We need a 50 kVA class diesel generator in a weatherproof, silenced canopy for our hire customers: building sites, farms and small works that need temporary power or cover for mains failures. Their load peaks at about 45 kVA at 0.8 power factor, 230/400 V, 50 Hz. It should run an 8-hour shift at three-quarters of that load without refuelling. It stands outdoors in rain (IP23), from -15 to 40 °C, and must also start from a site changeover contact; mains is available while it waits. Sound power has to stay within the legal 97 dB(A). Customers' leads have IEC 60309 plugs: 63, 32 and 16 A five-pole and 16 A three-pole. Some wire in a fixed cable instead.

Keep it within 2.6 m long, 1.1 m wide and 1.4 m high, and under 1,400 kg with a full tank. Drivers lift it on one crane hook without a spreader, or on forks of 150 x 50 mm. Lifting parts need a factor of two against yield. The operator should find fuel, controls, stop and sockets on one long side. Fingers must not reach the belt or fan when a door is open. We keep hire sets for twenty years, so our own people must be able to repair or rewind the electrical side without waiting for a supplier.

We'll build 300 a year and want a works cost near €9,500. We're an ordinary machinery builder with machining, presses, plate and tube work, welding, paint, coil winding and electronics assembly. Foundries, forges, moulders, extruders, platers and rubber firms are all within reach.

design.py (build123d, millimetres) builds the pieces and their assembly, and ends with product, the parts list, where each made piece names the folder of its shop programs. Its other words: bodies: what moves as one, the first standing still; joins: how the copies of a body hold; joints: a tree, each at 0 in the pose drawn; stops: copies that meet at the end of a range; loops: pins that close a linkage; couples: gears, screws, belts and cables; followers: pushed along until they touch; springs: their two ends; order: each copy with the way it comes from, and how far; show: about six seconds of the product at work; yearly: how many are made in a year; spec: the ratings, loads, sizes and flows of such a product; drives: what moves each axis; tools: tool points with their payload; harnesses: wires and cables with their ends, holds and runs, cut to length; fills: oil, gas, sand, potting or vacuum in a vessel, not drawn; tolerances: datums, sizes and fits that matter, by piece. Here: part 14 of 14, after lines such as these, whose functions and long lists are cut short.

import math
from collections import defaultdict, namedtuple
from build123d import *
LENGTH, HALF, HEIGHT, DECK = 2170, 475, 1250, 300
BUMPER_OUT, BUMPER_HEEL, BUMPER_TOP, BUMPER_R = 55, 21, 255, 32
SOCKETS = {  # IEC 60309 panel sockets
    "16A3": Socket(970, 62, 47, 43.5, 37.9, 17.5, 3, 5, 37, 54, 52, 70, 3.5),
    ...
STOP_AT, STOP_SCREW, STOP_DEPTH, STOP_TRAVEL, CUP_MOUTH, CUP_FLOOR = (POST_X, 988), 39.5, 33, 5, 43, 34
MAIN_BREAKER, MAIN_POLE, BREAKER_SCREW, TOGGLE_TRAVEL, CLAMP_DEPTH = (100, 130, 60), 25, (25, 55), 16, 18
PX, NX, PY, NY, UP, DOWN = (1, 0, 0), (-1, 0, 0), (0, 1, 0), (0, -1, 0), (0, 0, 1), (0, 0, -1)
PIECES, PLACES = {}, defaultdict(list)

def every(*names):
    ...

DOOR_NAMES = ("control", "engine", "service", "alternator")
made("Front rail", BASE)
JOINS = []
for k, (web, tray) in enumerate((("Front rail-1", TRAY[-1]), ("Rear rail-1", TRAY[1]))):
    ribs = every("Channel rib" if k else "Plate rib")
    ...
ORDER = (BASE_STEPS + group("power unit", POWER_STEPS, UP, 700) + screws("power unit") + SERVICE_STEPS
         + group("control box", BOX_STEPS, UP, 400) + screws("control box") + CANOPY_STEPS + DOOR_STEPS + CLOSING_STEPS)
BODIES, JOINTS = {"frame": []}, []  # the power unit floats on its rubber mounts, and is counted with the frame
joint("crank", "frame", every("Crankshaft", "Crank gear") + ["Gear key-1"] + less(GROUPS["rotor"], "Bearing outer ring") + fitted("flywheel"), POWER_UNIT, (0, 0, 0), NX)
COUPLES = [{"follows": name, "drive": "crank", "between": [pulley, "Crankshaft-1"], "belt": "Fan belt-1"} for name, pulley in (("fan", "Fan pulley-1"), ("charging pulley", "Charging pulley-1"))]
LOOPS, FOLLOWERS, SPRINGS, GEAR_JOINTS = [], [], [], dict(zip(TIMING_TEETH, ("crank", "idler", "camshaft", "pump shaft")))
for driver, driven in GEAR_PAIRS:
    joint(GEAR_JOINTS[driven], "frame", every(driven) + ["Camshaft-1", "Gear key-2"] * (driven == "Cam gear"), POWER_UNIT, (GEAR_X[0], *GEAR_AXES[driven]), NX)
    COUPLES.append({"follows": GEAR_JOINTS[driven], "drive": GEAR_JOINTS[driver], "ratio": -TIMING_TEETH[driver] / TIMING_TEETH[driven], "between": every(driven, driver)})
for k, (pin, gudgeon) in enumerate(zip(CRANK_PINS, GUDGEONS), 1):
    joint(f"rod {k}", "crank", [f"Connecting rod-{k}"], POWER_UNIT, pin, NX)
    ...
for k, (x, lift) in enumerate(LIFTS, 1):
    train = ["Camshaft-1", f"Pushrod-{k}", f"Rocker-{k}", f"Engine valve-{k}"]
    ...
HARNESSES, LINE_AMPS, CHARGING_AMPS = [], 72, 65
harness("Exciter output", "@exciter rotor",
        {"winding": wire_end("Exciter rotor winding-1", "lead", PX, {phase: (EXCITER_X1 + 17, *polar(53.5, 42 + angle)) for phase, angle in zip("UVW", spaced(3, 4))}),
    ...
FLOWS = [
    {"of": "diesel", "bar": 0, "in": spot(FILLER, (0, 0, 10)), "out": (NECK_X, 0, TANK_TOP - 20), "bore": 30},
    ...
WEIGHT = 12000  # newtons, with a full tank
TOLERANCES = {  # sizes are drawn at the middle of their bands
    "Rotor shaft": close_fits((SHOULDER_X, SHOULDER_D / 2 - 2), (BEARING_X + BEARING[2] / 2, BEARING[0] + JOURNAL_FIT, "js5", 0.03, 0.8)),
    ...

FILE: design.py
# Supplies
# - 230/400 V, 72 A from the stator: terminal board, current transformer, main breaker, output studs; from there residual current breaker, branch breakers, sockets.
# - 12 V from battery and charging alternator (65 A): isolator, starter (250 A); feed fuse, fuses, control switch, controller, and through the emergency stop the fuel and crank relays.
# - Excitation, 3 A at most from the regulator: exciter poles; exciter rotor, rotating rectifier, field coils (18 A).
# - 230 V, 5 A from outside, at the terminal block: fuse, battery charger, coolant heater.
product = {
    "name": "50 kVA canopied diesel generator set",
    "yearly": 300,

    "pieces": PIECES,
    "bodies": BODIES,
    "joins": JOINS,
    "joints": JOINTS,
    "stops": [{"joint": name, "at": end, "between": every(*pair)} for name, travel, pair in (
        ("emergency stop", STOP_TRAVEL, ("Emergency stop button", "Emergency stop body")), ("main breaker", TOGGLE_TRAVEL, ("Main breaker toggle", "Main breaker"))) for end in (0, travel)],
    "couples": COUPLES,
    "loops": LOOPS,
    "followers": FOLLOWERS,
    "springs": SPRINGS,
    "drives": [{"joint": "crank", "by": ["Engine block-1", "Crankshaft-1"], "rated": 268, "peak": 296, "speed": 9000, "brake": False}],
    "tools": [],  # it carries no work
    "fills": [{"in": "Oil sump-1", "of": "mineral oil", "litres": 8},
              {"in": "Radiator frame-1", "of": "water", "litres": 4},
              {"in": "Regulator case-1", "of": "potting", "litres": 0.13}],  # soft polyurethane
    "harnesses": HARNESSES,
    "tolerances": TOLERANCES,
    "order": ORDER,
    "show": [
        {"move": {f"{name} handle": 90 for name in DOOR_NAMES}, "seconds": 0.4},
        {"move": {f"{name} latch": 90 for name in DOOR_NAMES}, "seconds": 0.4},
        {"move": {f"{name} door": 120 for name in DOOR_NAMES}, "seconds": 1.3},
        {"move": {"battery isolator": 90}, "seconds": 0.3},
        {"move": {"crank": 360, "rain flap": 60}, "seconds": 1},
        {"move": {"crank": 2160, "main breaker": TOGGLE_TRAVEL, **{f"lid {size}": 85 for size in SOCKETS}}, "seconds": 2.5, "steady": True},
        {"move": {"emergency stop": STOP_TRAVEL, "rain flap": 0}, "seconds": 0.4},
    ],
    "spec": {
        "size": [LENGTH + 2 * BUMPER_OUT, 975, HEIGHT],  # the canopy is 950 wide; hinges, latches and drip lips stand out
        "grams": 1055000,
        "volts": 400, "amps": 72, "hz": 50, "watts": 40000, "ka": 0.7, "watts_lost": 4500, "ip": 23, "rpm": 1500, "use": "outdoor",  # ka is estimated; watts_lost are the alternator's alone
        "hot": {"Heater element-1": 110, "Coolant heater-1": 50},  # its thermostat opens at 50 C
        "loads": [{"on": "Lifting eye-1", "newtons": WEIGHT, "way": UP}, *[{"on": tube, "newtons": WEIGHT / 2, "way": UP} for tube in every("Fork tube")],
                  {"joint": "camshaft", "newton_metres": 15}, {"joint": "pump shaft", "newton_metres": 40}],  # peaks of the valve gear and the injection pump, estimated
        "flows": FLOWS,
        "mates": [["Adaptor-1", "SAE adaptor 3"], ["Flywheel housing-1", "SAE housing 3"], ["Coupling disc-2", "SAE disc 11.5"], ["Crankshaft-1", "SAE flywheel 11.5"],
                  *[[f"Socket {size}-1", f"CEE {size[:2]} {row.poles} socket"] for size, row in SOCKETS.items()],
                  ["Branch rail-1", "DIN rail"], ["Breaker 63 A-1", "DIN foot"], ["Stop button cup-1", "22 mm hole"], ["Battery-1", "battery post +"]],
    },
}
